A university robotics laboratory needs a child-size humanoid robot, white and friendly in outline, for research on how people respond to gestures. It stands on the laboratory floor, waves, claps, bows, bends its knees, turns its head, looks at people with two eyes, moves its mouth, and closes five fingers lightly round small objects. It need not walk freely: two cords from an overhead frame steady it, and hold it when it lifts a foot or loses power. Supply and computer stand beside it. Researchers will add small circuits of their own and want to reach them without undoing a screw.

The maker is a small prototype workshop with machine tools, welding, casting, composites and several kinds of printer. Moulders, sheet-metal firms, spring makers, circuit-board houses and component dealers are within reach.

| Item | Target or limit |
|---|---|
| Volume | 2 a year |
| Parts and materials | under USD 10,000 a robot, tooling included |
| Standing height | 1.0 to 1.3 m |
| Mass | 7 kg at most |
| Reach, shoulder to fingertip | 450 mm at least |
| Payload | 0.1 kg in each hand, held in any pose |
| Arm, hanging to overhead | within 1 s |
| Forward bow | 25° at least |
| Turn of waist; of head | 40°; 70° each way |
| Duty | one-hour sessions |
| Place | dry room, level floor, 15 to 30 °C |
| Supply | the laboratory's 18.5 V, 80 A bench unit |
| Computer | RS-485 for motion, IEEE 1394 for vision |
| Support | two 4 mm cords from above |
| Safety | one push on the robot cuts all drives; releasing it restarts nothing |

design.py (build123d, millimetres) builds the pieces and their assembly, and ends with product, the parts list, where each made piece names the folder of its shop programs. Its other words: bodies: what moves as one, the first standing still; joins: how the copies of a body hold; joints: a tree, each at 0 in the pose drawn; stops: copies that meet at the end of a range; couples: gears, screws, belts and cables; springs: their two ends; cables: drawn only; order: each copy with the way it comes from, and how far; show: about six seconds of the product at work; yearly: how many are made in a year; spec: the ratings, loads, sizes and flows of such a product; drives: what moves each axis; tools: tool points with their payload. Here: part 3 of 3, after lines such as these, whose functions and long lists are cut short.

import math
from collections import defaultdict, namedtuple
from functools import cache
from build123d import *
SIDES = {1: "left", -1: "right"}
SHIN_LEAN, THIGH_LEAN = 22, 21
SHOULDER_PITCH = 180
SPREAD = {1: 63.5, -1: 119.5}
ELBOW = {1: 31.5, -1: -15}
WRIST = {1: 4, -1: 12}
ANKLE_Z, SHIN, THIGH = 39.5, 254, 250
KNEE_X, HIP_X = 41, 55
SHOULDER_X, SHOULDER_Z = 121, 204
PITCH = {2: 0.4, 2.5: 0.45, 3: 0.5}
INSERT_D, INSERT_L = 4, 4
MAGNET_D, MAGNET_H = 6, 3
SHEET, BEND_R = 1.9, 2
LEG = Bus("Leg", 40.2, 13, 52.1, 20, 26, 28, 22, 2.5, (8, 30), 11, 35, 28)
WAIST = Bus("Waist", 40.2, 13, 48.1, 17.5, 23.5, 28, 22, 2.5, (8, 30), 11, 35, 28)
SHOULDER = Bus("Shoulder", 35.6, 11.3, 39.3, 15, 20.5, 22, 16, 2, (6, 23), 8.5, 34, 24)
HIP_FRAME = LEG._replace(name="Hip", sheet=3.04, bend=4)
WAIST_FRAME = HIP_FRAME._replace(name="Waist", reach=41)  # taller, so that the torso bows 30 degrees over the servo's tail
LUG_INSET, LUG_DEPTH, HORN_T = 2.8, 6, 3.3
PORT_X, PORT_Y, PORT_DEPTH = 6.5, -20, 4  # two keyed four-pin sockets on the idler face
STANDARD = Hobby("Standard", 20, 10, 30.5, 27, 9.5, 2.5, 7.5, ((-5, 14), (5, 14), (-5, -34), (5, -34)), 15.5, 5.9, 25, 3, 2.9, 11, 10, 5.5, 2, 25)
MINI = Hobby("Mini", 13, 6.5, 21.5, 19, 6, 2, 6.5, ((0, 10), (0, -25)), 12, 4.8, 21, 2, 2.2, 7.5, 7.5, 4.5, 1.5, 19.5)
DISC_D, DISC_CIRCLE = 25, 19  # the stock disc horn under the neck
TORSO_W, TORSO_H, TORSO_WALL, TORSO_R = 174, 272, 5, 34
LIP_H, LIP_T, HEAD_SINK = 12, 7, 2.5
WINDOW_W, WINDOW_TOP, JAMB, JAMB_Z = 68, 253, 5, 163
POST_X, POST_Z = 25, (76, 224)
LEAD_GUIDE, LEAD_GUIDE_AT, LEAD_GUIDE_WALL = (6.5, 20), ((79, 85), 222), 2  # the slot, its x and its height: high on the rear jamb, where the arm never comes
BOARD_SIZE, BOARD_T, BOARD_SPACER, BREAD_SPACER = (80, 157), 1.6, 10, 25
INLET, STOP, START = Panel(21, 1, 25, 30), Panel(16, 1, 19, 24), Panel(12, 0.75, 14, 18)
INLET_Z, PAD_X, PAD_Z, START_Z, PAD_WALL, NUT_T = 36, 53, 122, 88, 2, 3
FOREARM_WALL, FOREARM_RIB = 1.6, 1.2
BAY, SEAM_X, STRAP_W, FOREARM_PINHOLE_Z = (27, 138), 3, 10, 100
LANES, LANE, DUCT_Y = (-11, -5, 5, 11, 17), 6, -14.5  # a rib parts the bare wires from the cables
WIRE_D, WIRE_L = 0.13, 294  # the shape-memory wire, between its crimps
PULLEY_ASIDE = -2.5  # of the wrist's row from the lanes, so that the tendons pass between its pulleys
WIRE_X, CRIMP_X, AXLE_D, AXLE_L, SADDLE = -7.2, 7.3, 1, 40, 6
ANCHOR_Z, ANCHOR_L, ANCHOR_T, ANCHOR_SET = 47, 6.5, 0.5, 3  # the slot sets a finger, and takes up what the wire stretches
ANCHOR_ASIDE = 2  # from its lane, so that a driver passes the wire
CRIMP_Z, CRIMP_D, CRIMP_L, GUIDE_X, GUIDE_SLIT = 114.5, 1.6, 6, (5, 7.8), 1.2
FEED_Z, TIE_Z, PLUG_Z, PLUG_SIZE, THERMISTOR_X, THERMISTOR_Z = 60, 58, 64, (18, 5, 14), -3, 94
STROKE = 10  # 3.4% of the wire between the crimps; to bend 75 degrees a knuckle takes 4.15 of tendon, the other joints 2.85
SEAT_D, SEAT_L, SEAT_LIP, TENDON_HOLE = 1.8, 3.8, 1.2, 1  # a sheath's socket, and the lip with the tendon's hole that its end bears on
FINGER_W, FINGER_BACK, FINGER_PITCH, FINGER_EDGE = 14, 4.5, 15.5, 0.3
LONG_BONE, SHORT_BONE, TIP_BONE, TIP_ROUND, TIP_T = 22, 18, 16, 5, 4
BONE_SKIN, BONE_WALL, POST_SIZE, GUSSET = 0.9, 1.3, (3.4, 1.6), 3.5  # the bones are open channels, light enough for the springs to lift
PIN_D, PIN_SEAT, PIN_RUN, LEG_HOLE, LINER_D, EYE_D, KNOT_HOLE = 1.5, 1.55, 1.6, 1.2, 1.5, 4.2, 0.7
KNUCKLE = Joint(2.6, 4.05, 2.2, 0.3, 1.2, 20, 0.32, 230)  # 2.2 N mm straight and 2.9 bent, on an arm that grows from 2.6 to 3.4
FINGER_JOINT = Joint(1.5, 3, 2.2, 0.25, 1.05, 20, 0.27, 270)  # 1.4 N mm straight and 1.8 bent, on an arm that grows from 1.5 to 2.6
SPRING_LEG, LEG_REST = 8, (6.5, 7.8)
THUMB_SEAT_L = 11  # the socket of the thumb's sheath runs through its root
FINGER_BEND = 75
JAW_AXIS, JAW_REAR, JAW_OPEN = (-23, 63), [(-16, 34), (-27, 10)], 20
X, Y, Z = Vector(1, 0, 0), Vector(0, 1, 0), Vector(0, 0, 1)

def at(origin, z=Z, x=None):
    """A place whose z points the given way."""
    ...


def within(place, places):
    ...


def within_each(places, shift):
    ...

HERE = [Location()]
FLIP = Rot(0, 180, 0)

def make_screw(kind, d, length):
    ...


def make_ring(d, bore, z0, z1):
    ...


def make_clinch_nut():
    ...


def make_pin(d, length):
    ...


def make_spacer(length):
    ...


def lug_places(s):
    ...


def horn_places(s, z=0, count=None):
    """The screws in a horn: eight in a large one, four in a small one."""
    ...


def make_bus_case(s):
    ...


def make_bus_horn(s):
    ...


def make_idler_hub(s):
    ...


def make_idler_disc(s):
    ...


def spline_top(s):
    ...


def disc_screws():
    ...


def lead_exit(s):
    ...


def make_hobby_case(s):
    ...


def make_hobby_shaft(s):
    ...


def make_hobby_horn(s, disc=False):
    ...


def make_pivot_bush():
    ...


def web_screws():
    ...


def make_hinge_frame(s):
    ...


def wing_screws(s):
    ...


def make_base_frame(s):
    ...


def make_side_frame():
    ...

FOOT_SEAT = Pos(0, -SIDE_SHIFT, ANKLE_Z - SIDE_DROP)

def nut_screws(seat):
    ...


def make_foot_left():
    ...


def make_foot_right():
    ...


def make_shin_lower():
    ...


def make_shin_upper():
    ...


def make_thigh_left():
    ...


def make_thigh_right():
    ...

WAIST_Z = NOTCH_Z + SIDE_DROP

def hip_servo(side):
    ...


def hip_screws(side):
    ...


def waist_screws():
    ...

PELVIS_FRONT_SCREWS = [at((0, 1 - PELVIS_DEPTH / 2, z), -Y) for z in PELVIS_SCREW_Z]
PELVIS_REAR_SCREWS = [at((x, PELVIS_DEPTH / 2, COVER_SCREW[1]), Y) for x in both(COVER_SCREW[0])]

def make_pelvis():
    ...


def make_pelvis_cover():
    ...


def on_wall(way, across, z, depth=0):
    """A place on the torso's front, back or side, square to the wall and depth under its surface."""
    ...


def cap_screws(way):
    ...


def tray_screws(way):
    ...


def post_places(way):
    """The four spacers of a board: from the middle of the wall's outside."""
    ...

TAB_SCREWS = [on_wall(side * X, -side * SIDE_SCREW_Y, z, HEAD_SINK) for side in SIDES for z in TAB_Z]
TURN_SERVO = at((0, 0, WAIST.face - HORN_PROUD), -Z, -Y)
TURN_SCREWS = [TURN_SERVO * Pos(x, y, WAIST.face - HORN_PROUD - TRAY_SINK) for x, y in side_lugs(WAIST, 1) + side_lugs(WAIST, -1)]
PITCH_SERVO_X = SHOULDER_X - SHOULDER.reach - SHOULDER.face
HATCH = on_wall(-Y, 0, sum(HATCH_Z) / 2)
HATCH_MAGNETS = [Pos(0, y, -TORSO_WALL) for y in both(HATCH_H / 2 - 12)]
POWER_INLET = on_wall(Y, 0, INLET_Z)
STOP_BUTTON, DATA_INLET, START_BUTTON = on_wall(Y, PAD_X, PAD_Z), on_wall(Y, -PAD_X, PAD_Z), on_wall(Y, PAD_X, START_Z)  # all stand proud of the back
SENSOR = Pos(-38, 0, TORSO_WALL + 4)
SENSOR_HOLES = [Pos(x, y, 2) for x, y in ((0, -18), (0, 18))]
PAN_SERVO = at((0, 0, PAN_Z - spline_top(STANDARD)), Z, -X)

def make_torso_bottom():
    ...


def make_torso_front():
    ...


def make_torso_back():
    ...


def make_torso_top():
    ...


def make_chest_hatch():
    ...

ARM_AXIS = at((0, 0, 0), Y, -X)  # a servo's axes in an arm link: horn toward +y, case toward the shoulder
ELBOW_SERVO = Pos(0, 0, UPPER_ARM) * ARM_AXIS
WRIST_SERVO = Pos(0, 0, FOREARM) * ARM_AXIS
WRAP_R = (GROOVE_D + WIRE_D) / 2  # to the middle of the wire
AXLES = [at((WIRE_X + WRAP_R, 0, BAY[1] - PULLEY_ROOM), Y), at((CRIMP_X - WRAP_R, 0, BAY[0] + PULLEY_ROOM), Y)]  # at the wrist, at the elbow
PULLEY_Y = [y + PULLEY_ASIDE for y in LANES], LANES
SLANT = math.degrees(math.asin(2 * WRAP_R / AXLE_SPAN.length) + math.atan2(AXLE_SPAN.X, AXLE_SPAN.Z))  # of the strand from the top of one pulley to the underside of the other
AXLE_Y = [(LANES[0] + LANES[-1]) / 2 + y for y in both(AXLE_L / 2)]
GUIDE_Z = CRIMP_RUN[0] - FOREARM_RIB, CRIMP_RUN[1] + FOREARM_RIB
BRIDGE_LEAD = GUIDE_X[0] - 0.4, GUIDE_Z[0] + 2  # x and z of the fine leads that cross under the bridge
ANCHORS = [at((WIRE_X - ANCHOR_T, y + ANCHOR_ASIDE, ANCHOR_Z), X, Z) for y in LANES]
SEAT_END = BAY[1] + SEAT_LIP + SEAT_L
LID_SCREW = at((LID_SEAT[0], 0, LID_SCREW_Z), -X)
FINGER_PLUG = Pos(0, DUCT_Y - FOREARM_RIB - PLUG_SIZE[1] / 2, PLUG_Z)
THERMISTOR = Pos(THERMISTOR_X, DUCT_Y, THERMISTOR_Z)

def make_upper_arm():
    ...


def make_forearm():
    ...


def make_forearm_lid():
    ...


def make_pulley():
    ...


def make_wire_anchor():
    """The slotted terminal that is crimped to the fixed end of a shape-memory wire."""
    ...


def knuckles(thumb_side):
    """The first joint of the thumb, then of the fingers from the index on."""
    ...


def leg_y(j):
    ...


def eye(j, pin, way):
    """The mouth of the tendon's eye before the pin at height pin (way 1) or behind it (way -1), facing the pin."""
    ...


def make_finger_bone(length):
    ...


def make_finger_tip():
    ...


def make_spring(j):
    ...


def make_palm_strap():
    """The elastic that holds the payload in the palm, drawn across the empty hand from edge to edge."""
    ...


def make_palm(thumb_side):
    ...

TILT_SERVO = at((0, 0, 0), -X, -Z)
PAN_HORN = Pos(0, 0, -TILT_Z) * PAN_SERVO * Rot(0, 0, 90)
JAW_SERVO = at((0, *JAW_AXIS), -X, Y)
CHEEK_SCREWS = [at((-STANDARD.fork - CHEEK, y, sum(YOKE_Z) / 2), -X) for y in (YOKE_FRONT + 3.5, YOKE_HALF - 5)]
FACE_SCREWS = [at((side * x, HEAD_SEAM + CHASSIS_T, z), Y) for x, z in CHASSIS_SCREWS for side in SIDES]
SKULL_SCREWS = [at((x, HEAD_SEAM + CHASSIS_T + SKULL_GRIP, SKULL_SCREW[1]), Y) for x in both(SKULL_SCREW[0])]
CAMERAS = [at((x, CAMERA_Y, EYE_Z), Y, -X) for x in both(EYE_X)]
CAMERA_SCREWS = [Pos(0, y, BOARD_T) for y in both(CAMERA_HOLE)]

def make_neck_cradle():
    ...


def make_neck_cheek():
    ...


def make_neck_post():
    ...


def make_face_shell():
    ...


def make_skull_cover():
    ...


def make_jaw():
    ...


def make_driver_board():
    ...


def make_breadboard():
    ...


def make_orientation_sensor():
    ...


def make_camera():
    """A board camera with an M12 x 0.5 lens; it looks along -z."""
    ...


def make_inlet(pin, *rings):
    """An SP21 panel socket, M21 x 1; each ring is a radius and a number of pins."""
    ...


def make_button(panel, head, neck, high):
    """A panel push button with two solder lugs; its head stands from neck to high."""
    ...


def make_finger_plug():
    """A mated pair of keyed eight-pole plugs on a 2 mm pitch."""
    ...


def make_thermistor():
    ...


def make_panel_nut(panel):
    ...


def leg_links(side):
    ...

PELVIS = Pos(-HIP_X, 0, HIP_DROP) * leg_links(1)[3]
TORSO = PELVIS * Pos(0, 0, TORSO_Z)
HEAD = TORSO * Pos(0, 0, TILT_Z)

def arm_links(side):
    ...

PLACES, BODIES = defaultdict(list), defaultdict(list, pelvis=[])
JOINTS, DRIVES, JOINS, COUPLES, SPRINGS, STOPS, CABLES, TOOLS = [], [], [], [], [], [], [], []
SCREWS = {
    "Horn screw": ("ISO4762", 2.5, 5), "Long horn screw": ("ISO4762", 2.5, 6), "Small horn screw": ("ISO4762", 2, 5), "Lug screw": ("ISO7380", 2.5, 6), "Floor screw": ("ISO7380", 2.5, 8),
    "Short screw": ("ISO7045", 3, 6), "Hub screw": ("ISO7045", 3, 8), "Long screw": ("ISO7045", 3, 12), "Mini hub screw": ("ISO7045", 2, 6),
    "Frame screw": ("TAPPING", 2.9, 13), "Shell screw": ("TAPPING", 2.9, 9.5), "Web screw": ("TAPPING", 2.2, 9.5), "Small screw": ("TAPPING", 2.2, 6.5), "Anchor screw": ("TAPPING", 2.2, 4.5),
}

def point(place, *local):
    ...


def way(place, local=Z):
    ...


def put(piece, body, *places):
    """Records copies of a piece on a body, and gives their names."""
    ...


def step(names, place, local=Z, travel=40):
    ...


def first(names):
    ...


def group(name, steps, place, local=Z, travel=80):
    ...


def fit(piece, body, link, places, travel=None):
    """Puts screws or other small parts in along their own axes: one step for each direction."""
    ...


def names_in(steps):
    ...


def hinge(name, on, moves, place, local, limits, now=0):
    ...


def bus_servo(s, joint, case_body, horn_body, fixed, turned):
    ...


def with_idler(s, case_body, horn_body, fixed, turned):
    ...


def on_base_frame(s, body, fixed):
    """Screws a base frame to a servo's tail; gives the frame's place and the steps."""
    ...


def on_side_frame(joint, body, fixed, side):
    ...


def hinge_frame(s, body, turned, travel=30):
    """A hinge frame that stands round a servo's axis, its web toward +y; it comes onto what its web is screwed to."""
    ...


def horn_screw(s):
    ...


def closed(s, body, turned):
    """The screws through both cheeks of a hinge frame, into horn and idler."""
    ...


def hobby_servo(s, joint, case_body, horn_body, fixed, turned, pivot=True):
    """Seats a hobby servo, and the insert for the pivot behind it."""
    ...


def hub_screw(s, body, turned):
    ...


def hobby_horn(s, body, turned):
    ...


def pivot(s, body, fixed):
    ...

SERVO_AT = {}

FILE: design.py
def leg(side):
    n = SIDES[side]
    foot, shin, thigh, hip = leg_links(side)
    across = at((0, 0, 0), side * X, side * Y)
    turn, pitch, knee, ankle = (f"{n} {joint}" for joint in ("hip turn", "hip pitch", "knee", "ankle"))
    hinge(turn, "pelvis", f"{n} hip", hip, side * Z, (-5, 25))  # a toe turns in fully only while the other leg is raised or turned out
    hinge(pitch, f"{n} hip", f"{n} thigh", hip, -X, (-20, 90), THIGH_LEAN)
    hinge(knee, f"{n} thigh", f"{n} shin", thigh, X, (0, 90), THIGH_LEAN + SHIN_LEAN)
    hinge(ankle, f"{n} shin", f"{n} foot", shin, -X, (-30, 30), SHIN_LEAN)

    def driven(joint, case_body, horn_body, fixed, turned):
        SERVO_AT[joint] = case_body, fixed
        return first(bus_servo(LEG, joint, case_body, horn_body, fixed, turned)) + with_idler(LEG, case_body, horn_body, fixed, turned)

    def link(body, joint, horn_body, fixed, turned, below):
        """Seats the servo in the top of a shell, and screws the next joint's frame under it."""
        servo = driven(joint, body, horn_body, fixed, turned)
        seat, base = on_base_frame(LEG, body, fixed)
        web, frame = hinge_frame(LEG, body, below)
        return group(f"{joint} servo", servo + base, seat, Z, 50) + fit("Frame screw", body, seat, wing_screws(LEG)) + frame + fit("Frame screw", body, web, web_screws())

    fixed = SERVO_AT.setdefault(turn, ("pelvis", PELVIS * hip_servo(side)))[1]
    steps = first(bus_servo(LEG, turn, "pelvis", f"{n} hip", fixed, fixed))
    web, frame = hinge_frame(HIP_FRAME, f"{n} hip", hip * across)
    steps += frame + fit(horn_screw(HIP_FRAME), f"{n} hip", web, horn_places(LEG, HIP_FRAME.sheet))

    shell = first(put(f"Thigh {n}", f"{n} thigh", thigh))
    shell += link(f"{n} thigh", pitch, f"{n} hip", thigh * Pos(side * (HIP_X - KNEE_X), 0, THIGH) * across, hip * across, thigh * across)
    steps += group(f"{n} thigh", shell, hip, -Z, 60) + closed(HIP_FRAME, f"{n} hip", hip * across)

    lower, upper = put("Shin lower", f"{n} shin", shin), put("Shin upper", f"{n} shin", shin)
    JOINS.append([*lower, *upper, "glue"])
    shell = first(lower) + step(upper, shin, Z, 20) + link(f"{n} shin", knee, f"{n} thigh", shin * Pos(0, 0, SHIN) * across, thigh * across, shin * across)
    steps += group(f"{n} shin", shell, thigh, -Z, 60) + closed(LEG, f"{n} thigh", thigh * across)

    fixed = foot * at((0, 0, ANKLE_Z), side * X, -side * Z)
    servo = driven(ankle, f"{n} foot", f"{n} shin", fixed, shin * across) + on_side_frame(ankle, f"{n} foot", fixed, side)
    shell = first(put(f"Foot {n}", f"{n} foot", foot)) + group(f"{ankle} servo", servo, foot, Z, 20) + fit("Long screw", f"{n} foot", foot, nut_screws(FOOT_SEAT), 22)
    steps += group(f"{n} foot", shell, shin, -Z, 60) + closed(LEG, f"{n} shin", shin * across)
    return group(f"{n} leg", steps, PELVIS, Y, 120) + fit("Floor screw", "pelvis", PELVIS, hip_screws(side), 30)


FINGERS = ("thumb", "index", "middle", "ring", "little")
SEGMENTS = [("Long finger bone", LONG_BONE, KNUCKLE, "Knuckle spring"), ("Short finger bone", SHORT_BONE, FINGER_JOINT, "Finger spring"), ("Finger tip", TIP_BONE, FINGER_JOINT, "Finger spring")]


def finger(side, name, knuckle, palm):
    """Three segments that one tendon bends against a spring at each joint; gives the steps on the palm."""
    n, place = f"{SIDES[side]} {name}", knuckle
    parent, holder, entry = f"{SIDES[side]} hand", palm, side if name in FINGERS[3:] else -side
    for k, (piece, length, j, coil) in enumerate(SEGMENTS, 1):
        body = f"{n} {k}"
        bone, spring = put(piece, body, place), put(coil, parent, place)
        hinge(body, parent, body, place, Y, (0, FINGER_BEND))
        STOPS.append({"joint": body, "at": 0, "between": [*bone, holder]})
        SPRINGS.append({"copy": spring[0], "from": [parent, point(place, -j.radius, -leg_y(j), -SPRING_LEG)], "to": [body, point(place, -j.radius, leg_y(j), SPRING_LEG)]})
        COUPLES.append({"follows": body, "drive": f"{n} wire", "ratio": FINGER_BEND / STROKE, "cable": True})
        # A pin bears in both outer walls and runs dry in the inner ones. A drop of gel glue in each countersink keeps it flush; a punch frees it again.
        outer_body, outer = (parent, holder) if length == SHORT_BONE else (body, bone[0])
        pin = fit("Finger pin", outer_body, place * at((0, -entry * FINGER_W / 2, 0), entry * Y), HERE, FINGER_W + 1)
        JOINS.append([*names_in(pin), outer, "glue"])
        if k == 1:
            steps, before, after = first(bone), step(spring, place, Z, 15), pin
        else:
            steps += step(bone, place, Z, 15) + step(spring, place, X, 10) + pin
        parent, holder, place = body, bone[0], place * Pos(0, 0, length)
    return before + group(n, steps, knuckle, Z, 20) + after


def forearm(side, fore, hand):
    n = SIDES[side]
    body, hand_body = f"{n} forearm", f"{n} hand"
    shell = put("Forearm", body, fore)
    steps = first(shell)
    for k, axle in enumerate(AXLES):
        pin, pulleys = put("Pulley axle", body, fore * axle * Pos(0, 0, AXLE_Y[0])), put("Pulley", body, *[fore * axle * Pos(0, 0, y) for y in PULLEY_Y[k]])
        JOINS.append([*pin, *shell, "glue"])
        steps += group(f"{n} pulleys {k + 1}", first(pin) + [s for pulley in pulleys for s in step([pulley], fore, Y, AXLE_L)], fore, X, 25)
    for name, y, anchor in zip(FINGERS, LANES[::side], ANCHORS[::side]):
        wire = f"{n} {name} wire"
        fixed, moving = put("Wire anchor", body, fore * anchor), put("Wire crimp", wire, fore * Pos(CRIMP_X, y, CRIMP_Z))
        JOINTS.append({"name": wire, "type": "slide", "on": body, "moves": wire, "at": point(fore, CRIMP_X, y, CRIMP_Z), "axis": way(fore, -Z), "range": [0, STROKE]})
        DRIVES.append({"joint": wire, "by": fixed + moving, "rated": 2.19, "peak": 2.19, "speed": 12})
        steps += [{"put": fixed + moving, "in_place": "threaded"}]  # the two ends of one wire, which is laid round the pulleys
    steps += fit("Anchor screw", body, fore, within_each(ANCHORS, Pos(0, 0, ANCHOR_T)), 25)
    for piece, place in (("Finger plug", FINGER_PLUG), ("Thermistor", THERMISTOR)):
        copy = put(piece, body, fore * place)
        JOINS.append([*copy, *shell, "glue"])
        steps += step(copy, fore, X, 25)
    steps += step(put("Forearm lid", body, fore), fore, X, 25) + fit("Web screw", body, fore, [LID_SCREW])

    fixed, turned = fore * WRIST_SERVO, hand * ARM_AXIS
    servo, insert = hobby_servo(MINI, f"{n} wrist", body, hand_body, fixed, turned)
    JOINS.append([insert, *shell, "press"])
    palm, strap = put(f"Palm {n}", hand_body, hand), put("Palm strap", hand_body, hand)
    JOINS.append([*strap, *palm, "glue"])  # at the palm's two edges only
    thumb, index, middle, ring, little = (finger(side, name, hand * k, palm[0]) for name, k in zip(FINGERS, knuckles(-side)))
    TOOLS.append({"on": palm[0], "at": point(hand, 12, 0, 60), "payload_kg": 0.1})
    steps += servo + group(f"{n} hand", first(palm) + middle + ring + index + little + thumb + step(strap, hand, X, 20), hand, -X, 30)
    return steps + hobby_horn(MINI, hand_body, turned) + pivot(MINI, body, fixed)

def arm(side):
    """Gives the steps for the shoulder in the torso, and those for the arm."""
    n, s = SIDES[side], SHOULDER
    shoulder, upper, fore, hand = arm_links(side)
    pitch, spread, elbow, wrist = (f"{n} {joint}" for joint in ("shoulder pitch", "shoulder spread", "elbow", "wrist"))
    joint_body, body = f"{n} shoulder", f"{n} upper arm"
    hinge(pitch, "torso", joint_body, TORSO * Pos(side * SHOULDER_X, 0, SHOULDER_Z), -X, (-45, 180), SHOULDER_PITCH)
    hinge(spread, joint_body, body, shoulder, -Y, (0, 150), SPREAD[side])
    hinge(elbow, body, f"{n} forearm", fore, Y, (-20, 110), ELBOW[side])
    hinge(wrist, f"{n} forearm", f"{n} hand", hand, Y, (-45, 45), WRIST[side])

    fixed = TORSO * at((side * PITCH_SERVO_X, 0, SHOULDER_Z), side * X, side * Y)
    SERVO_AT[pitch] = "torso", fixed
    servo = first(bus_servo(s, pitch, "torso", joint_body, fixed, fixed))
    seat, base = on_base_frame(s, "torso", fixed)
    turned = shoulder * at((0, 0, 0), Y, Z)
    web, frame = hinge_frame(s, joint_body, turned)
    inside = group(f"{pitch} servo", servo + base, seat, Z, 100) + fit("Shell screw", "torso", seat, wing_screws(s))
    inside += frame + fit(horn_screw(s), joint_body, web, horn_places(s, SHEET))

    fixed = upper * at((0, 0, 0), Y, X)
    SERVO_AT[spread] = body, fixed
    shell = put("Upper arm", body, upper)
    servo = first(bus_servo(s, spread, body, joint_body, fixed, turned)) + with_idler(s, body, joint_body, fixed, turned)
    seat, base = on_base_frame(s, body, fixed)
    steps = first(shell) + group(f"{spread} servo", servo + base, seat, Z, 20) + fit("Shell screw", body, seat, wing_screws(s))
    servo, insert = hobby_servo(STANDARD, elbow, body, f"{n} forearm", upper * ELBOW_SERVO, fore * ARM_AXIS)
    JOINS.append([insert, *shell, "press"])
    steps += servo + group(f"{n} forearm", forearm(side, fore, hand), fore, X, 45)
    steps += hobby_horn(STANDARD, f"{n} forearm", fore * ARM_AXIS) + pivot(STANDARD, body, upper * ELBOW_SERVO)
    return inside, group(f"{n} arm", steps, shoulder, -X, 60) + closed(s, joint_body, turned)


def head():
    hinge("neck pan", "torso", "neck", HEAD, Z, (-80, 80))
    hinge("neck tilt", "neck", "head", HEAD, X, (-30, 30))  # the head nods fully only while it faces forward with its mouth shut; else the chin meets the cap
    hinge("jaw", "head", "jaw", HEAD * JAW_SERVO, -Z, (0, JAW_OPEN))
    cradle = put("Neck cradle", "neck", HEAD)
    pan = HEAD * PAN_HORN
    steps = first(cradle) + step(put("Disc horn", "neck", pan), pan, -Z, 10) + fit("Small screw", "neck", pan, disc_screws())
    steps = group("cradle", steps, HEAD, Z, 20) + hub_screw(STANDARD, "neck", pan)
    tilt, jaw = HEAD * TILT_SERVO, HEAD * JAW_SERVO
    servo, insert = hobby_servo(STANDARD, "neck tilt", "neck", "head", tilt, tilt)
    JOINS.append([insert, *cradle, "press"])
    steps += servo

    post = put("Neck post", "head", HEAD)
    servo, insert = hobby_servo(MINI, "jaw", "head", "jaw", jaw, jaw)
    JOINS.append([insert, *post, "press"])
    skull = first(post) + servo + step(put("Jaw", "jaw", HEAD), HEAD, -Y, 40) + hobby_horn(MINI, "jaw", jaw) + pivot(MINI, "head", jaw)
    face = first(put("Face shell", "head", HEAD)) + fit("Camera", "head", HEAD, CAMERAS, 50) + fit("Small screw", "head", HEAD, [c * p for c in CAMERAS for p in CAMERA_SCREWS])
    skull += group("face", face, HEAD, -Y, 90) + fit("Frame screw", "head", HEAD, FACE_SCREWS)
    skull += step(put("Skull cover", "head", HEAD), HEAD, Y, 50) + fit("Shell screw", "head", HEAD, SKULL_SCREWS, 40)
    steps += group("head", skull, HEAD, Z, 40) + step(put("Neck cheek", "head", HEAD), HEAD, -X, 10) + fit("Frame screw", "head", HEAD, CHEEK_SCREWS)
    return steps + hobby_horn(STANDARD, "head", tilt) + pivot(STANDARD, "neck", tilt)


def on_spacers(piece, length, thickness, side, faces_wall):
    """A board on four spacers inside the torso's front or back; gives its place and the steps."""
    posts, middle = within(TORSO, post_places(side)), TORSO * on_wall(side, 0, sum(POST_Z) / 2)
    spacers = within_each(posts, Pos(0, 0, -TORSO_WALL) * FLIP)
    steps = fit(f"{piece} spacer", "torso", Location(), spacers, 10) + fit("Hub screw" if length > 12 else "Short screw", "torso", Location(), within_each(posts, Pos(0, 0, -HEAD_SINK)))
    place = middle * (Pos(0, 0, -TORSO_WALL - length - thickness) if faces_wall else Pos(0, 0, -TORSO_WALL - length) * FLIP)
    steps += step(put(piece, "torso", place), middle, -Z, 20)
    return place, steps + fit("Short screw", "torso", Location(), within_each(spacers, Pos(0, 0, length + thickness)))


def through_panel(piece, nut, place):
    place = TORSO * place
    return step(put(piece, "torso", place), place, Z, 35) + fit(nut, "torso", place * Pos(0, 0, -TORSO_WALL) * FLIP, HERE, 26)


def robot():
    hinge("waist pitch", "pelvis", "waist", PELVIS * Pos(0, 0, WAIST_Z), X, (-10, 30))
    hinge("waist turn", "waist", "torso", TORSO, Z, (-45, 45))
    fixed, turned = (PELVIS * at((0, 0, WAIST_Z), X, x) for x in (-Z, Y))
    SERVO_AT["waist pitch"] = "pelvis", fixed
    steps = first(put("Pelvis", "pelvis", PELVIS))
    servo = first(bus_servo(LEG, "waist pitch", "pelvis", "waist", fixed, turned)) + with_idler(LEG, "pelvis", "waist", fixed, turned)
    steps += group("waist servo", servo + on_side_frame("waist", "pelvis", fixed, 1), PELVIS, Z, 30) + fit("Hub screw", "pelvis", PELVIS, waist_screws(), 55)
    steps += leg(1) + leg(-1) + step(put("Pelvis cover", "pelvis", PELVIS), PELVIS, Y, 100)
    steps += fit("Web screw", "pelvis", PELVIS, PELVIS_FRONT_SCREWS) + fit("Shell screw", "pelvis", PELVIS, PELVIS_REAR_SCREWS)

    fixed = TORSO * TURN_SERVO
    SERVO_AT["waist turn"] = "torso", fixed
    tray = first(put("Torso bottom", "torso", TORSO)) + through_panel("Power inlet", "Inlet nut", POWER_INLET)
    tray += step(bus_servo(WAIST, "waist turn", "torso", "waist", fixed, fixed), TORSO, Z, 80) + fit("Floor screw", "torso", TORSO, TURN_SCREWS)
    tray += step(put("Orientation sensor", "torso", TORSO * SENSOR), TORSO, Z, 70) + fit("Small screw", "torso", TORSO * SENSOR, SENSOR_HOLES)
    web, frame = hinge_frame(WAIST_FRAME, "waist", turned)
    tray += frame + fit(horn_screw(WAIST_FRAME), "waist", web, horn_places(LEG, WAIST_FRAME.sheet))
    steps += group("tray", tray, TORSO, Z, 60) + closed(WAIST_FRAME, "waist", turned)

    back = first(put("Torso back", "torso", TORSO)) + through_panel("Data inlet", "Inlet nut", DATA_INLET)
    back += through_panel("Stop button", "Stop button nut", STOP_BUTTON) + through_panel("Start button", "Start button nut", START_BUTTON)
    board, fitted = on_spacers("Driver board", BOARD_SPACER, BOARD_T, Y, False)  # its sockets face the open chest, which goes on last
    steps += group("back", back + fitted, TORSO, Y, 130) + fit("Shell screw", "torso", TORSO, tray_screws(Y), 20)
    (left_inside, left_arm), (right_inside, right_arm) = arm(1), arm(-1)
    pan = TORSO * PAN_SERVO
    cap = first(put("Torso top", "torso", TORSO)) + hobby_servo(STANDARD, "neck pan", "torso", "neck", pan, HEAD * PAN_HORN, False)[0]
    steps += left_inside + right_inside + group("cap", cap, TORSO, Z, 40) + fit("Shell screw", "torso", TORSO, cap_screws(Y), 20) + head() + left_arm + right_arm

    shell, lid = put("Torso front", "torso", TORSO), put("Chest hatch", "torso", TORSO * HATCH)
    fixed_magnets = fit("Magnet", "torso", TORSO * HATCH, within_each(HATCH_MAGNETS, Pos(0, 0, -MAGNET_H)), 12)
    lid_magnets = step(put("Magnet", "torso", *within(TORSO * HATCH, HATCH_MAGNETS)), TORSO * HATCH, -Z, 10)
    for a, b in zip(names_in(fixed_magnets), names_in(lid_magnets)):
        JOINS.extend([[a, *shell, "glue"], [b, *lid, "glue"], [a, b, "magnet"]])
    bread, fitted = on_spacers("Breadboard", BREAD_SPACER, 1, -Y, True)  # its one lead is plugged in through the hatch
    steps += group("chest", first(shell) + fixed_magnets + fitted, TORSO, -Y, 90) + fit("Shell screw", "torso", TORSO, tray_screws(-Y) + cap_screws(-Y) + TAB_SCREWS, 20)
    return board, bread, steps + group("hatch", first(lid) + lid_magnets, TORSO * HATCH, Z, 20)


BOARD, BREADBOARD, ORDER = robot()


# ================================================================ cables
# The middle of each upright socket on the driver board; x is the robot's left. Each large servo has its own lead and fuse.
BUS_ROWS = ("hip turn", "hip pitch", "knee", "ankle", "waist", "shoulder")
SOCKETS = {
    **{f"{n} {row}": (side * 30.5, 10 * k - 65) for side, n in SIDES.items() for k, row in enumerate(BUS_ROWS)},
    **{f"{n} {name}": (side * x, y) for side, n in SIDES.items() for name, x, y in (("supply", 10, -73), ("fingers", 36, 36), ("wrist", 36, 53.5), ("elbow", 36, 65))},
    "jaw": (-12, 74.5), "neck tilt": (0, 74.5), "neck pan": (12, 74.5),
    "stop": (-24, 53), "start": (-13.5, 53), "sensor": (-20, 61), "host": (21, 53), "signals": (20, 61),
}
BUS_D, SHOULDER_D, POWER_D = 3.6, 3, 4  # four cores of 0.4 mm2, four of 0.25 mm2, one of 4 mm2
SIGNAL_D, CORE_D, FINGERS_D, CAMERA_D = 3, 1.2, 3.5, 3
LEAD_PITCH, SHOULDER_LOOP_X = 3.8, 100  # of the four leads that cross a shoulder side by side
TENDON_D, FLEX_D = 0.3, 0.5
# The bow of each sheath: a point on the forearm, over the wrist, and those in the palm. It leaves 3 to spare when the hand is bent fully back
SHEATH_BOWS = {
    ("left", "thumb"): [(9.5, -4, 163), (5.5, -0.5, 12), (1, -13, 23)],
    ("left", "index"): [(8, 3.5, 165), (6, 10, 20), (4.5, -3, 44)],
    ("left", "middle"): [(8, 9, 165), (6, 17, 20), (4.5, 19, 44)],
    ("left", "ring"): [(12, -1.5, 165), (7, -13.5, 20), (1, -5, 44)],
    ("left", "little"): [(10, 7.5, 165), (6.5, -3, 20), (2, 8, 44)],
    ("right", "thumb"): [(7.5, 10.5, 163), (5, 4, 12), (1, 8, 23)],
    ("right", "index"): [(8, 6, 165), (6, -2.5, 20), (3.5, -2.5, 44)],
    ("right", "middle"): [(9, -1, 165), (7, -13, 20), (4.5, -16.5, 44)],
    ("right", "ring"): [(11, 2, 165), (6, 12, 20), (0, 15, 44)],
    ("right", "little"): [(8, -7, 165), (2.5, 1, 20), (-3, -0.5, 44)],
}


def on(body, link, *spots):
    """Points of a cable on a link."""
    return [(body, Vector(point(link, *spot)), None) for spot in spots]


def end(body, place, heading, *spot):
    """A point of a cable with its direction there."""
    return [(body, Vector(point(place, *spot)), Vector(way(place, heading)))]


def taut(a, b):
    """A straight strand between two points of a cable."""
    return [(body, spot, b[1] - a[1]) for body, spot, _ in (a, b)]


def headed(run):
    """Gives each point of a run that has no direction the mean of its two chords."""
    for k, (body, spot, heading) in enumerate(run):
        if heading is None:
            heading = sum(((b[1] - a[1]).normalized() for a, b in zip(run[max(k - 1, 0):k + 1], run[max(k, 1):k + 2])), Vector())
        yield body, spot, heading.normalized()


def cable(d, finish, run):
    CABLES.append({"d": d, "finish": finish, "through": [[body, [round(v, 2) for v in spot], [round(v, 3) for v in heading]] for body, spot, heading in headed(run)]})


def loom(run, d, count, sense=1):
    """The runs of count leads that lie side by side round one run."""
    leads = [[] for _ in range(count)]
    aside = Y
    for body, spot, heading in headed(run):
        aside = (aside - heading * aside.dot(heading)).normalized()
        for k, lead in enumerate(leads):
            lead.append((body, spot + aside.rotate(Axis((0, 0, 0), heading), sense * 360 * k / count) * d / 2 / math.sin(math.pi / count), heading))
    return leads


def servo_lead(run):
    """Three cores side by side: ground, 6 V and pulse."""
    for colour, core in zip(("black", "red", "white"), loom(run, CORE_D, 3)):
        cable(CORE_D, f"{colour} plastic", core)


def back(run):
    return [(body, spot, heading and -heading) for body, spot, heading in run[::-1]]


def socket(name, aside=0, rise=12):
    """A lead's start in its socket, and where it leaves the plug."""
    x, y = SOCKETS[name]
    return [spot for z in (2, rise) for spot in end("torso", BOARD, Z, x + aside, y, BOARD_T + z)]


def port(joint, toward, arriving):
    """The one of a bus servo's two sockets that lies further that way."""
    body, place = SERVO_AT[joint]
    s = SHOULDER if "shoulder" in joint else WAIST if joint == "waist turn" else LEG
    x = math.copysign(PORT_X, toward.dot(Vector(way(place, X))))
    return end(body, place, Z if arriving else -Z, x, PORT_Y, PORT_DEPTH - s.half)


def lead(s, body, place):
    x, y, z = lead_exit(s)
    return end(body, place, Y, x, y - s.ear, z) + end(body, place, Y, x, y + 2, z)


def leg_cables(side):
    n = SIDES[side]
    foot, shin, thigh, _ = leg_links(side)

    def by(body, link, *spots):
        return on(body, link, *[(side * x, y, z) for x, y, z in spots])

    # The four leads go down through the tray, make one turn that lasts for the waist's range, and all but the hip turn's pass behind the hip servo.
    trunk = by("torso", TORSO, (34, 27, 44), (35, 31, 20), (36, 32, 3), (42, 39, -13), (59, 43, -21), (73, 30, -23), (70, 11, -24), (53, 8, -28), (42, 22, -41))
    trunk += by("pelvis", PELVIS, (43, 28.6, 62), (44, 28, 40), (46, 28, 14), (47, 28, 0), (39, 27, -19)) + by(f"{n} thigh", thigh, (-23, 16, 257), (-20.5, 7, 238), (-19.5, 3, 215))
    leads = dict(zip(("hip pitch", "knee", "hip turn", "ankle"), loom(trunk, BUS_D, 4, side)))
    tails = {
        "hip turn": (7, by("pelvis", PELVIS, (56, -4, 88), (39, -6.5, 71)) + port(f"{n} hip turn", -Y, True)),
        "hip pitch": (15, by(f"{n} thigh", thigh, (-19, 7.5, 236.5)) + port(f"{n} hip pitch", Y, True)),
        "knee": (17, by(f"{n} thigh", thigh, (-19, 2, 180), (-18, 17, 75), (-19, 19, 42), (-23, 19.5, 28), (-37, 20, 15)) + by(f"{n} shin", shin, (-38, 11, 242), (-27, 6.8, 234.5)) + port(f"{n} knee", Y, True)),
        "ankle": (17, by(f"{n} thigh", thigh, (-23, 5, 180), (-21, 21, 75), (-21, 23, 42), (-24, 25, 27), (-35, 31, 10)) + by(f"{n} shin", shin, (-38, 18, 232), (-38, 7, 212), (-33, 2, 188), (-22, 3, 162), (-6, 14, 110), (0, 19, 55), (-1, 19.5, 34), (-12, 25, 19))
                  + by(f"{n} foot", foot, (-33, 21, 47), (-38, 4, 30), (-37, -12, 27), (-29, -19.5, 32)) + port(f"{n} ankle", -Z, True)),  # the lower socket lies clear of the frame's swing
    }
    for k, joint in enumerate(BUS_ROWS[:4]):
        shared, tail = tails[joint]
        cable(BUS_D, "black rubber", socket(f"{n} {joint}") + by("torso", TORSO, (30.5, 19 - 4 * k, 73 + 6 * k)) + leads[joint][:shared] + tail)


def arm_cables(side):
    n = SIDES[side]
    _, upper, fore, hand = arm_links(side)
    arm_body, body = f"{n} upper arm", f"{n} forearm"

    def inside(*spots):
        return on("torso", TORSO, *[(side * x, y, z) for x, y, z in spots])

    def across(k):
        """Lead k of four: through the guide on the rear jamb, and in a loop that lasts for the shoulder's whole turn. The loop turns with the arm, and stands well off the torso."""
        (x0, x1), z = LEAD_GUIDE_AT
        x, y, z = SHOULDER_LOOP_X + LEAD_PITCH * k, (WINDOW_W - LEAD_GUIDE[0]) / 2, z + LEAD_PITCH * (k - 1.5)
        run = [spot for v in (x0, x1) for spot in end("torso", TORSO, side * X, side * v, y, z)] + end("torso", TORSO, -Z, side * x, y + 3, SHOULDER_Z)
        return run + end(f"{n} shoulder", TORSO, Z - 4 * Y, side * x, -27, SHOULDER_Z - 34)

    def into_arm(x):
        return on(arm_body, upper, (x - 2, side * 38, 16), (x, side * 23, 39), (x, side * 18, 60))

    def into_duct(y, x):
        """Over the elbow and through the lid's mouth."""
        return on(arm_body, upper, (10, y / 4, 91), (23, y / 2, 115), (29, y * 0.8, 145)) + on(body, fore, (25, y, 17), (14, y, 36), (x + 1.5, y, 52))

    cable(SHOULDER_D, "black rubber", socket(f"{n} shoulder") + inside((28, 19, 140), (23, 2, 158), (24, -6.5, 177), (37, -6.5, 185)) + port(f"{n} shoulder pitch", -Y, True))
    rise = inside((42, 6.5, 186), (34, 8, 199), (38, 12, 217), (56, 21, 228))
    spread = on(arm_body, upper, (-18, 40, 12), (-30, 20, 25), (-34, -22, 25), (-19, -36, 21)) if side > 0 else on(arm_body, upper, (-18, -38, 14))
    cable(SHOULDER_D, "black rubber", port(f"{n} shoulder pitch", Y, False) + rise + across(3) + spread + port(f"{n} shoulder spread", -Z, True))
    servo_lead(socket(f"{n} elbow") + inside((44, 27, 217), (60, 28, 222)) + across(2) + into_arm(-5) + on(arm_body, upper, (-2, side * 6 - 6, 95), (0, lead_exit(STANDARD)[2], 128)) + lead(STANDARD, arm_body, upper * ELBOW_SERVO))
    wrist = on(body, fore, (0, -24, 68), (0, -23, 120), (0, -22, 137), (0, -19, 142.5), (0, -12, 144)) + lead(MINI, body, fore * WRIST_SERVO)[1:]
    servo_lead(socket(f"{n} wrist") + inside((44, 26, 206), (60, 27, 215)) + across(1) + into_arm(-1) + into_duct(-22.5, 0) + wrist)
    # A tie holds both leads to the duct's rib; the finger cable ends in a plug, so nothing pulls on the fine leads.
    plug = fore * FINGER_PLUG
    cable(FINGERS_D, "grey plastic", socket(f"{n} fingers") + inside((47, 22.5, 191), (62, 25, 207)) + across(0) + into_arm(3.5) + into_duct(-19, 0) + end(body, plug, Z, 0, 0, 1))

    def fine(colour, pole, run):
        cable(FLEX_D, f"{colour} plastic", end(body, plug, Z, 2 * pole - 7, 0, PLUG_SIZE[2] - 1) + run)

    for pole, colour in ((1, "white"), (2, "black")):
        fine(colour, pole, end(body, fore, Y, THERMISTOR_X + pole - 1.5, DUCT_Y - FOREARM_RIB, THERMISTOR_Z - 5) + end(body, fore * THERMISTOR, Z, pole - 1.5, 1, -1.5))
    rib = DUCT_Y - FOREARM_RIB
    for k, (name, y, knuckle) in enumerate(zip(FINGERS, LANES[::side], knuckles(-side))):
        wire, spread = f"{n} {name} wire", (k - 2) * 0.4
        run = end(body, fore, Z, WIRE_X, y + ANCHOR_ASIDE, ANCHOR_Z + ANCHOR_L)
        for axle, sense, start, aside in zip(AXLES, (1, -1), (0, -SLANT), (PULLEY_ASIDE, 0)):  # a little over half a turn round each pulley
            turns = [Rot(0, sense * (start + (180 + SLANT) * i / 6), 0) for i in range(7)]
            wrap = [spot for turn in turns for spot in end(body, fore * Pos(axle.position) * turn, sense * Z, -WRAP_R, y + aside, 0)]
            run = run[:-1] + taut(run[-1], wrap[0]) + wrap[1:]
        cable(WIRE_D, "steel", run + end(wire, fore, Z, CRIMP_X, y, CRIMP_Z))

        # The fine leads have PTFE insulation. One is glued along the floor; the other under the bridge, with a loop that rolls between two pulleys as the crimp slides.
        z, tab = FEED_Z + spread, y + ANCHOR_ASIDE
        floor = end(body, fore, -Z, -6, -22, PLUG_Z + 14) + end(body, fore, -Z, -6, -22, PLUG_Z) + end(body, fore, Y, -9.5, rib, z) + end(body, fore, Y, -10.5, tab - 2.5, z)
        fine("red", 0, end(body, fore, -Y, -6.5, -20, PLUG_Z + 18 + spread) + floor + end(body, fore, -Z, -10.3, tab, FEED_Z - 4) + end(body, fore, X, WIRE_X - ANCHOR_T, tab, ANCHOR_Z + ANCHOR_L - 1))
        x, z, under, gap = BRIDGE_LEAD[0], BRIDGE_LEAD[1] + spread, GUIDE_X[0] - 1, y + PULLEY_ASIDE + LANE / 2
        bridge = end(body, fore, Z, under, -18.5, z - 8) + end(body, fore, Y, x, rib, z) + end(body, fore, Y, x, gap - 2.5, z) + end(body, fore, Z, x, gap, z + 3) + end(body, fore, Z, under, gap, GUIDE_Z[1] + 2)
        fine("black", k + 3, bridge + end(body, fore, X, under + 1.7, gap, GUIDE_Z[1] + 5) + end(wire, fore, -Z, CRIMP_X + 0.4, y, CRIMP_Z + CRIMP_L))

        # A PTFE sheath, 1.5 x 0.5, keeps the tendon's length as the wrist turns. Each end bears on the lip of its socket; it is etched and glued, and so stays in when the tendon is slack.
        seat, mouth_z = hand * knuckle * eye(KNUCKLE, 0, -1), -SEAT_LIP - (THUMB_SEAT_L if name == "thumb" else SEAT_L)
        over, *inside_palm = SHEATH_BOWS[n, name]
        sheath = end(body, fore, Z, CRIMP_X, y, BAY[1] + SEAT_LIP) + end(body, fore, Z, CRIMP_X, y, SEAT_END) + on(body, fore, over) + on(f"{n} hand", hand, *inside_palm)
        sheath += end(f"{n} hand", seat, Z, 0, 0, mouth_z) + end(f"{n} hand", seat, Z, 0, 0, -SEAT_LIP)
        cable(LINER_D, "white plastic", sheath)

        # The same tube lines the two bones, and is flared hot over their posts. The tendon is knotted behind the fingertip's post, and the anchor's slot draws it taut.
        run, place = end(wire, fore, Z, CRIMP_X, y, CRIMP_Z + CRIMP_L) + sheath + end(f"{n} hand", seat, Z), hand * knuckle
        for link, (_, length, j, _) in enumerate(SEGMENTS, 1):
            bone, far = f"{n} {name} {link}", j.before + POST_SIZE[1] if length == TIP_BONE else length - FINGER_JOINT.behind
            liner = end(bone, place, Z, j.off, 0, j.before) + end(bone, place, Z, FINGER_JOINT.off, 0, far)
            if length != TIP_BONE:
                cable(LINER_D, "white plastic", liner)
            run, place = run + liner, place * Pos(0, 0, length)
        cable(TENDON_D, "white plastic", run)


def trunk_cables():
    def inside(*spots):
        return on("torso", TORSO, *spots)

    def terminal(place, x, y, depth=16):
        return [spot for z in (depth + 4, depth) for spot in end("torso", TORSO * place, Z, x, y, -z)]

    def neck_way(x, y):
        """From the torso's top, round the neck cradle and up the neck post."""
        return inside((-27 + x, 16 + y, 248), (-31 + x, 30 + y, 268), (-28 + x, 44 + y, 296)) + on("head", HEAD, (x - 10, 38 + y, 31), (x, 19, 38 + y), (x, 8 + y, 54), (x, 8 + y, 82))

    for side, n in SIDES.items():  # two feeds, a pole of the inlet for each core
        for k, colour in ((-1, "red"), (1, "black")):
            x = side * (10 + 3.6 * k)
            cable(POWER_D, f"{colour} plastic", socket(f"{n} supply", side * 3.6 * k, 20) + inside((x, 12, 71), (x * 0.8, 10, 55), (side * (5 + 2 * k), 22, 43.5)) + terminal(POWER_INLET, -side * 3.2, -3.2 * k)[1:])
    cable(BUS_D, "black rubber", socket("left waist") + inside((29, 4, 104), (22, -6.5, 62)) + port("waist turn", -Y, True))
    loop = inside((-29, 4, 104), (-27, 16, 56), (-29, 27, 18), (-29, 28, -4), (-38, 20, -18), (-47, 0, -18)) + on("pelvis", PELVIS, (-48, -19, 94), (-41, -24, 79), (-30, -21, 71.5))
    cable(BUS_D, "black rubber", socket("right waist") + loop + port("waist pitch", -Z, True))  # the lower socket lies clear of the frame's swing
    slack = inside((18, 18, 200), (14, 8, 150), (12, -4, 110), (16, -20, 108), (24, -24, 140), (36, -32, 172), (34, -48, 180), (22, -53, 180))
    cable(SIGNAL_D, "grey plastic", socket("signals") + slack + end("torso", BREADBOARD, -Z, 12, 28, 8))
    cable(SIGNAL_D, "grey plastic", socket("sensor") + inside((-19, 18, 200), (-18, 10, 150), (-20, -6, 95), (-36, -2, 45)) + end("torso", TORSO * SENSOR, -Z, 0, 0, 8))
    cable(SIGNAL_D, "grey plastic", socket("host") + inside((22, 22, 192), (16, 20, 160), (24, 12, 128), (42, 18, 118)) + terminal(DATA_INLET, 0, -5))
    for name, place, panel, half in (("stop", STOP_BUTTON, STOP, 1.25), ("start", START_BUTTON, START, 2.5)):
        x, z = SOCKETS[name][0], place.position.Z
        for k, colour in ((1, "red"), (-1, "black")):
            run = inside((x + 1.25 * k, 27, 195), (x + 1.25 * k + 2, 22, 160), (-38 + 1.25 * k, 14, z + 10))
            cable(CORE_D, f"{colour} plastic", socket(name, half * k) + run + terminal(place, -k * panel.thread / 4, 0, 28))
    servo_lead(socket("neck pan", 0, 8) + inside((13, 34.5, 231), (11, 38, 239), (4, 41, 239), (0, 39, 233)) + lead(STANDARD, "torso", TORSO * PAN_SERVO)[1:])
    slack = inside((3, 31, 220), (8, 16, 212), (20, 4, 214), (29, 6, 229), (31, 19, 244), (32, 30, 257), (34, 35, 272))  # a loop under the deck lasts for the neck's whole pan
    servo_lead(socket("neck tilt", 0, 8) + slack + on("neck", HEAD, (30, 48, -4), (19, 48, -0.5)) + lead(STANDARD, "neck", HEAD * TILT_SERVO))
    servo_lead(socket("jaw", 0, 8) + inside((-17, 28, 226), (-24, 19, 235)) + neck_way(0, 2) + on("head", HEAD, (6, 7, 98), (14, -3, 108), (13, -16, 110), (8.5, -22.5, 101)) + lead(MINI, "head", HEAD * JAW_SERVO))
    for place, side in zip(CAMERAS, (-1, 1)):
        run = back(terminal(DATA_INLET, 3.5 * side, 3.5)) + inside((40 - 3 * side, 16, 128), (16 - 3 * side, 0, 146), (-4 - 2 * side, -2, 180), (-22 + 2 * side, 2, 218)) + neck_way(4 * side, -1)
        cable(CAMERA_D, "black rubber", run + on("head", HEAD, (side * 10, 4, 95), (side * 18, -9, 97.5)) + end("head", HEAD * place, -Z, 0, 7.5, BOARD_T + 1))


trunk_cables()
for each in SIDES:
    leg_cables(each)
    arm_cables(each)


def copies(name, piece):
    return [place * piece for place in PLACES[name]]


if __name__ == "__main__":
    assembly = Compound(children=[
        *copies("Foot left", make_foot_left()),  # Foot left
        *copies("Foot right", make_foot_right()),  # Foot right
        *copies("Shin lower", make_shin_lower()),  # Shin lower
        *copies("Shin upper", make_shin_upper()),  # Shin upper
        *copies("Thigh left", make_thigh_left()),  # Thigh left
        *copies("Thigh right", make_thigh_right()),  # Thigh right
        *copies("Pelvis", make_pelvis()),  # Pelvis
        *copies("Pelvis cover", make_pelvis_cover()),  # Pelvis cover
        *copies("Torso bottom", make_torso_bottom()),  # Torso bottom
        *copies("Torso front", make_torso_front()),  # Torso front
        *copies("Torso back", make_torso_back()),  # Torso back
        *copies("Torso top", make_torso_top()),  # Torso top
        *copies("Chest hatch", make_chest_hatch()),  # Chest hatch
        *copies("Upper arm", make_upper_arm()),  # Upper arm
        *copies("Forearm", make_forearm()),  # Forearm
        *copies("Forearm lid", make_forearm_lid()),  # Forearm lid
        *copies("Palm left", make_palm(-1)),  # Palm left
        *copies("Palm right", make_palm(1)),  # Palm right
        *copies("Long finger bone", make_finger_bone(LONG_BONE)),  # Long finger bone
        *copies("Short finger bone", make_finger_bone(SHORT_BONE)),  # Short finger bone
        *copies("Finger tip", make_finger_tip()),  # Finger tip
        *copies("Neck cradle", make_neck_cradle()),  # Neck cradle
        *copies("Neck cheek", make_neck_cheek()),  # Neck cheek
        *copies("Neck post", make_neck_post()),  # Neck post
        *copies("Face shell", make_face_shell()),  # Face shell
        *copies("Skull cover", make_skull_cover()),  # Skull cover
        *copies("Jaw", make_jaw()),  # Jaw
        *copies("Leg hinge frame", make_hinge_frame(LEG)),  # Leg hinge frame
        *copies("Hip hinge frame", make_hinge_frame(HIP_FRAME)),  # Hip hinge frame
        *copies("Waist hinge frame", make_hinge_frame(WAIST_FRAME)),  # Waist hinge frame
        *copies("Shoulder hinge frame", make_hinge_frame(SHOULDER)),  # Shoulder hinge frame
        *copies("Leg base frame", make_base_frame(LEG)),  # Leg base frame
        *copies("Shoulder base frame", make_base_frame(SHOULDER)),  # Shoulder base frame
        *copies("Side frame", make_side_frame()),  # Side frame
        *copies("Pivot bush", make_pivot_bush()),  # Pivot bush
        *copies("Pulley", make_pulley()),  # Pulley
        *copies("Knuckle spring", make_spring(KNUCKLE)),  # Knuckle spring
        *copies("Finger spring", make_spring(FINGER_JOINT)),  # Finger spring
        *copies("Driver board", make_driver_board()),  # Driver board
        *copies("Leg servo", make_bus_case(LEG)),  # Leg servo
        *copies("Leg horn", make_bus_horn(LEG)),  # Leg horn
        *copies("Leg idler hub", make_idler_hub(LEG)),  # Leg idler hub
        *copies("Leg idler disc", make_idler_disc(LEG)),  # Leg idler disc
        *copies("Waist servo", make_bus_case(WAIST)),  # Waist servo
        *copies("Waist horn", make_bus_horn(WAIST)),  # Waist horn
        *copies("Shoulder servo", make_bus_case(SHOULDER)),  # Shoulder servo
        *copies("Shoulder horn", make_bus_horn(SHOULDER)),  # Shoulder horn
        *copies("Shoulder idler hub", make_idler_hub(SHOULDER)),  # Shoulder idler hub
        *copies("Shoulder idler disc", make_idler_disc(SHOULDER)),  # Shoulder idler disc
        *copies("Standard servo", make_hobby_case(STANDARD)),  # Standard servo
        *copies("Standard shaft", make_hobby_shaft(STANDARD)),  # Standard shaft
        *copies("Standard horn", make_hobby_horn(STANDARD)),  # Standard horn
        *copies("Disc horn", make_hobby_horn(STANDARD, True)),  # Disc horn
        *copies("Mini servo", make_hobby_case(MINI)),  # Mini servo
        *copies("Mini shaft", make_hobby_shaft(MINI)),  # Mini shaft
        *copies("Mini horn", make_hobby_horn(MINI)),  # Mini horn
        *copies("Wire anchor", make_wire_anchor()),  # Wire anchor
        *copies("Wire crimp", make_ring(CRIMP_D, 0, 0, CRIMP_L)),  # Wire crimp
        *copies("Finger plug", make_finger_plug()),  # Finger plug
        *copies("Thermistor", make_thermistor()),  # Thermistor
        *copies("Palm strap", make_palm_strap()),  # Palm strap
        *copies("Camera", make_camera()),  # Camera
        *copies("Orientation sensor", make_orientation_sensor()),  # Orientation sensor
        *copies("Breadboard", make_breadboard()),  # Breadboard
        *copies("Power inlet", make_inlet(3, (4.5, 4))),  # Power inlet
        *copies("Data inlet", make_inlet(1, (2.6, 5), (6, 10))),  # Data inlet
        *copies("Inlet nut", make_panel_nut(INLET)),  # Inlet nut
        *copies("Stop button", make_button(STOP, 26, 10, 18)),  # Stop button
        *copies("Stop button nut", make_panel_nut(STOP)),  # Stop button nut
        *copies("Start button", make_button(START, 9, 3.5, 5)),  # Start button
        *copies("Start button nut", make_panel_nut(START)),  # Start button nut
        *copies("Driver board spacer", make_spacer(BOARD_SPACER)),  # Driver board spacer
        *copies("Breadboard spacer", make_spacer(BREAD_SPACER)),  # Breadboard spacer
        *copies("Magnet", make_ring(MAGNET_D, 0, 0, MAGNET_H)),  # Magnet
        *copies("Insert", make_ring(INSERT_D, 3, -INSERT_L, 0)),  # Insert
        *copies("Clinch nut", make_clinch_nut()),  # Clinch nut

        *copies("Finger pin", make_pin(PIN_D, FINGER_W)),  # Finger pin
        *copies("Pulley axle", make_pin(AXLE_D, AXLE_L)),  # Pulley axle
        *copies("Horn screw", make_screw(*SCREWS["Horn screw"])),  # Horn screw
        *copies("Long horn screw", make_screw(*SCREWS["Long horn screw"])),  # Long horn screw
        *copies("Small horn screw", make_screw(*SCREWS["Small horn screw"])),  # Small horn screw
        *copies("Lug screw", make_screw(*SCREWS["Lug screw"])),  # Lug screw
        *copies("Floor screw", make_screw(*SCREWS["Floor screw"])),  # Floor screw
        *copies("Short screw", make_screw(*SCREWS["Short screw"])),  # Short screw
        *copies("Hub screw", make_screw(*SCREWS["Hub screw"])),  # Hub screw
        *copies("Long screw", make_screw(*SCREWS["Long screw"])),  # Long screw
        *copies("Mini hub screw", make_screw(*SCREWS["Mini hub screw"])),  # Mini hub screw
        *copies("Frame screw", make_screw(*SCREWS["Frame screw"])),  # Frame screw
        *copies("Shell screw", make_screw(*SCREWS["Shell screw"])),  # Shell screw
        *copies("Web screw", make_screw(*SCREWS["Web screw"])),  # Web screw
        *copies("Small screw", make_screw(*SCREWS["Small screw"])),  # Small screw
        *copies("Anchor screw", make_screw(*SCREWS["Anchor screw"])),  # Anchor screw
    ])

WHITE, BLACK = "#f4efe0 plastic", "black plastic"
PRINTED = ["Foot left", "Foot right", "Shin lower", "Shin upper", "Thigh left", "Thigh right", "Pelvis", "Pelvis cover", "Torso bottom", "Torso front", "Torso back", "Torso top", "Chest hatch", "Upper arm", "Forearm", "Forearm lid", "Palm left", "Palm right", "Long finger bone", "Short finger bone", "Finger tip", "Neck cradle", "Neck cheek", "Neck post", "Face shell", "Skull cover", "Jaw"]


def made(name, material, finish, **more):
    return {name: {"folder": name.lower().replace(" ", "_"), "material": material, "finish": finish, **more}}


def bought(name, sold_as, material, finish, grams, threads=()):
    return {name: {"bought": sold_as, "material": material, "finish": finish, "grams": grams, **({"threads": list(threads)} if threads else {})}}


def tapped(places, d, depth, pitch=None, male=False):
    return [{"male": male, "d": d, "pitch": pitch or PITCH[d], "from": point(p), "to": point(p, 0, 0, -depth)} for p in places]


def panel_thread(panel, male=False):
    return tapped(HERE, panel.thread, 12, panel.pitch, True) if male else tapped([Pos(0, 0, NUT_T)], panel.thread, NUT_T, panel.pitch)


def bus_unit(s, sold_as, grams):
    holes_in_horn = tapped(horn_places(s, s.face, 8), s.thread, HORN_T)
    unit = bought(f"{s.name} servo", sold_as, "PA6-GF30", BLACK, grams - 10, tapped(lug_places(s), 2.5, LUG_DEPTH) + tapped([FLIP * Pos(0, 0, s.half)], 3, LUG_DEPTH))
    unit |= bought(f"{s.name} horn", sold_as, "aluminium 6061-T6", "aluminium", 10, holes_in_horn)
    if s is not WAIST:
        idler = f"ball-bearing idler set, {s.horn} mm disc"
        unit |= bought(f"{s.name} idler hub", idler, "bearing steel 100Cr6", "steel", 2) | bought(f"{s.name} idler disc", idler, "aluminium 6061-T6", "aluminium", 5, holes_in_horn)
    return unit


def hobby_unit(s, sold_as, grams):
    unit = bought(f"{s.name} servo", sold_as, "ABS", BLACK, grams - 2)
    unit |= bought(f"{s.name} shaft", sold_as, "brass C360", "brass", 2, tapped([Pos(0, 0, spline_top(s))], s.thread, 6))
    return unit | bought(f"{s.name} horn", f"two-arm servo horn, {s.teeth}-tooth spline, {s.high} high", "PA6-GF30", BLACK, 1)


PIECES = {name: entry for piece in [
    *[made(name, "ABS", WHITE) for name in PRINTED],
    *[made(name, "aluminium 5052-H32", "black anodised aluminium") for name in ("Leg hinge frame", "Hip hinge frame", "Waist hinge frame", "Leg base frame", "Shoulder base frame", "Side frame")],
    made("Shoulder hinge frame", "aluminium 5052-H32", "aluminium"),
    made("Pivot bush", "brass C360", "brass"),
    made("Pulley", "PTFE", "white plastic"),
    *[made(name, "spring steel", "steel", flexible=True) for name in ("Knuckle spring", "Finger spring")],
    made("Driver board", "FR4", "green"),
    bus_unit(LEG, "Dynamixel EX-106+ servo actuator 18.5 V 10.4 N m", 153),
    bus_unit(WAIST, "Dynamixel RX-64 servo actuator 18.5 V 6.3 N m", 126),
    bus_unit(SHOULDER, "Dynamixel RX-28 servo actuator 18.5 V 2.7 N m", 72),
    hobby_unit(STANDARD, "standard hobby servo 6 V 1.8 N m, metal gears", 55),
    hobby_unit(MINI, "mini hobby servo 6 V 0.4 N m, metal gears", 22),
    bought("Disc horn", f"disc servo horn, {STANDARD.teeth}-tooth spline, {DISC_D} x {STANDARD.high}", "PA6-GF30", BLACK, 1.5),
    bought("Wire anchor", f"shape-memory wire actuator {WIRE_D} x {WIRE_L} mm, 7 V 0.32 A, crimped ends", "brass C260", "brass", 0.1),
    bought("Wire crimp", f"shape-memory wire actuator {WIRE_D} x {WIRE_L} mm, 7 V 0.32 A, crimped ends", "brass C260", "brass", 0.1),
    bought("Finger plug", "wire-to-wire connector pair, 8 poles of 2 A, 2 mm pitch", "PA6", "white plastic", 1),
    bought("Thermistor", "NTC thermistor 10 kohm, epoxy bead", "bakelite", BLACK, 0.1),
    bought("Palm strap", "knitted nylon elastic 12 x 1 mm, cut to length", "PA6", "white plastic", 1),
    bought("Camera", "IEEE 1394 board camera 12 V 1 W, 1/3 inch, with 4 mm M12 lens", "FR4", BLACK, 16),
    bought("Orientation sensor", "nine-axis orientation sensor 5 V 0.3 W", "ABS", BLACK, 9),
    bought("Breadboard", "solderless breadboard on its back plate, terminal strips 5 V 1 A", "ABS", "dark grey plastic", 85),
    bought("Power inlet", "SP21 keyed panel connector, 4 poles of 30 A", "PA6", BLACK, 16, panel_thread(INLET, True)),
    bought("Data inlet", "SP21 keyed panel connector, 15 poles of 5 A", "PA6", BLACK, 14, panel_thread(INLET, True)),
    bought("Stop button", "latching emergency stop switch 16 mm, 24 V 3 A", "PA6", "red plastic", 16, panel_thread(STOP, True)),
    bought("Start button", "push button switch 12 mm, normally open, 24 V 1 A", "PA6", "green plastic", 5, panel_thread(START, True)),
    *[bought(f"{name} nut", f"panel nut M{panel.thread} x {panel.pitch}", "PA6", BLACK, 1, panel_thread(panel)) for name, panel in (("Inlet", INLET), ("Stop button", STOP), ("Start button", START))],
    *[bought(f"{board} spacer", f"hexagon spacer M3 x {length}, tapped through", "aluminium 6061-T6", "aluminium", length / 20, tapped([Pos(0, 0, length)], 3, length)) for board, length in (("Driver board", BOARD_SPACER), ("Breadboard", BREAD_SPACER))],
    {"Magnet": {"bought": f"MAGNET {MAGNET_D}x{MAGNET_H}"}, "Insert": {"bought": f"INSERT M3x{INSERT_L}"}, "Clinch nut": {"bought": "CLINCH M3"}},
    {"Finger pin": {"bought": f"ISO2338 {PIN_D}x{FINGER_W}"}},
    bought("Pulley axle", f"hardened and ground steel pin {AXLE_D} x {AXLE_L}, 58 HRC", "bearing steel 100Cr6", "steel", 0.25),
    {name: {"bought": f"{kind} {'M' * (kind != 'TAPPING')}{d}x{length}"} for name, (kind, d, length) in SCREWS.items()},
] for name, entry in piece.items()}


def pair(joint, left, right=None):
    return {f"left {joint}": left, f"right {joint}": left if right is None else right}


def grip(amount):
    return {f"{side} {name} wire": amount for side in SIDES.values() for name in FINGERS}


def stride(side, share):
    return {f"{side} {joint}": share * angle for joint, angle in (("hip turn", 12), ("hip pitch", 25), ("knee", 35), ("ankle", 5))}


product = {
    "name": "Child-size humanoid robot",
    "yearly": 2,
    "pieces": PIECES,
    "bodies": dict(BODIES),
    "joins": JOINS,
    "joints": JOINTS,
    "stops": STOPS,
    "couples": COUPLES,
    "springs": SPRINGS,
    "drives": DRIVES,
    "tools": TOOLS,  # the payload lies in the palm, under the strap; the wires close the fingers round it with little force
    # Rails. A bench supply and the host computer stand beside the robot; their tethers end at the two inlets in its back.
    #   18.5 V 80 A   power inlet, two feeds of 4 mm2, a 30 A fuse and a 35 A relay in each; 39 A at every drive's lasting torque, 77 A with all stalled
    #   6 V 10 A      converter on the driver board, behind the left relay: the seven hobby servos
    #   7.1 V 3.2 A   converter behind the right relay: the ten shape-memory wires
    #   5 V 0.5 A     converter on the driver board, before the relays, 0.5 A fuse: controller, pulse controller, transceiver, sensors, breadboard
    #   12 V 0.2 A    the host's IEEE 1394 ports, through the data inlet: the two cameras
    # Drives and inputs. Every servo holds its own driver, gearing and position sensor; none has a brake, and there is no fan.
    #   legs, waist pitch                  RS-485 and 18.5 V, each on its own lead, 10 A socket and 4 A resettable fuse: 3.5 A lasting, 7 A at stall
    #   waist turn                         the same, with a 2.6 A fuse: 1.4 A lasting, 2.8 A at stall
    #   shoulder pitch, shoulder spread    the shoulder lead of that side, from servo to servo, with a 2.6 A fuse: 1.4 A lasting, 2.8 A at stall
    #   elbows, wrists, neck, jaw          an output of the pulse controller and 6 V, each on its own three-core lead and resettable fuse: 0.35 A at wrists and jaw,
    #                                      1.1 A at neck and elbows; a standard servo stalls at 2.5 A, a mini at 0.9 A
    #   fingers                            a MOSFET and a 0.5 A fuse for each wire, 2 A in their common core; eight-core finger cable, plug, fine leads.
    #                                      A wire has full power for one second and holds on 45% of it, which warms the forearm by some 25 K
    #   forearm thermistors                finger cable, to the controller, which lets the wires go at 60 C
    #   host, the master of the bus        RS-485 pair from the data inlet to the driver board, which terminates and biases it
    #   orientation sensor, breadboard     5 V and I2C, each on its own lead
    #   stop button, start button          a pair each. Start pulls the relays in, and they hold themselves through the stop button, so releasing
    #                                      that starts nothing. The controller senses the coils, and gives no pulse or gate until the host commands anew
    "cables": CABLES,
    # Screws in metal threads get a medium threadlocker, which is kept off the ABS; the frames' cheeks spring to the servos' width.
    "order": ORDER,
    # The robot has no ankle or hip roll. It stands on level ground only; when it lifts a foot, or the stop button drops the drives,
    # two cords from the laboratory's frame hold it by the eyes in the torso's top. Frame and cords are left out
    "show": [
        {"move": {**pair("shoulder spread", 40, -14), **pair("elbow", 20, 66), "neck pan": 35, "waist turn": 15}, "seconds": 1},
        {"move": {**pair("shoulder pitch", -95), **pair("shoulder spread", -38, -94), **pair("elbow", 10, 56), **pair("wrist", 8, 0), "neck pan": 0, "neck tilt": 15, "waist turn": -10, "waist pitch": 8, "jaw": 15}, "seconds": 1.2},
        {"move": {**grip(STROKE), **stride("left", 1), "jaw": 0}, "seconds": 1},
        {"move": {**stride("left", 0), "neck tilt": 0, "waist pitch": 0}, "seconds": 0.7},
        {"move": {**grip(0), **stride("right", 1), "neck pan": -30}, "seconds": 1},
        {"move": {joint["name"]: 0 for joint in JOINTS if joint["name"].split()[-1] not in "123"}, "seconds": 1.4},
    ],
    "spec": {"grams": 5900, "volts": 18.5},
}
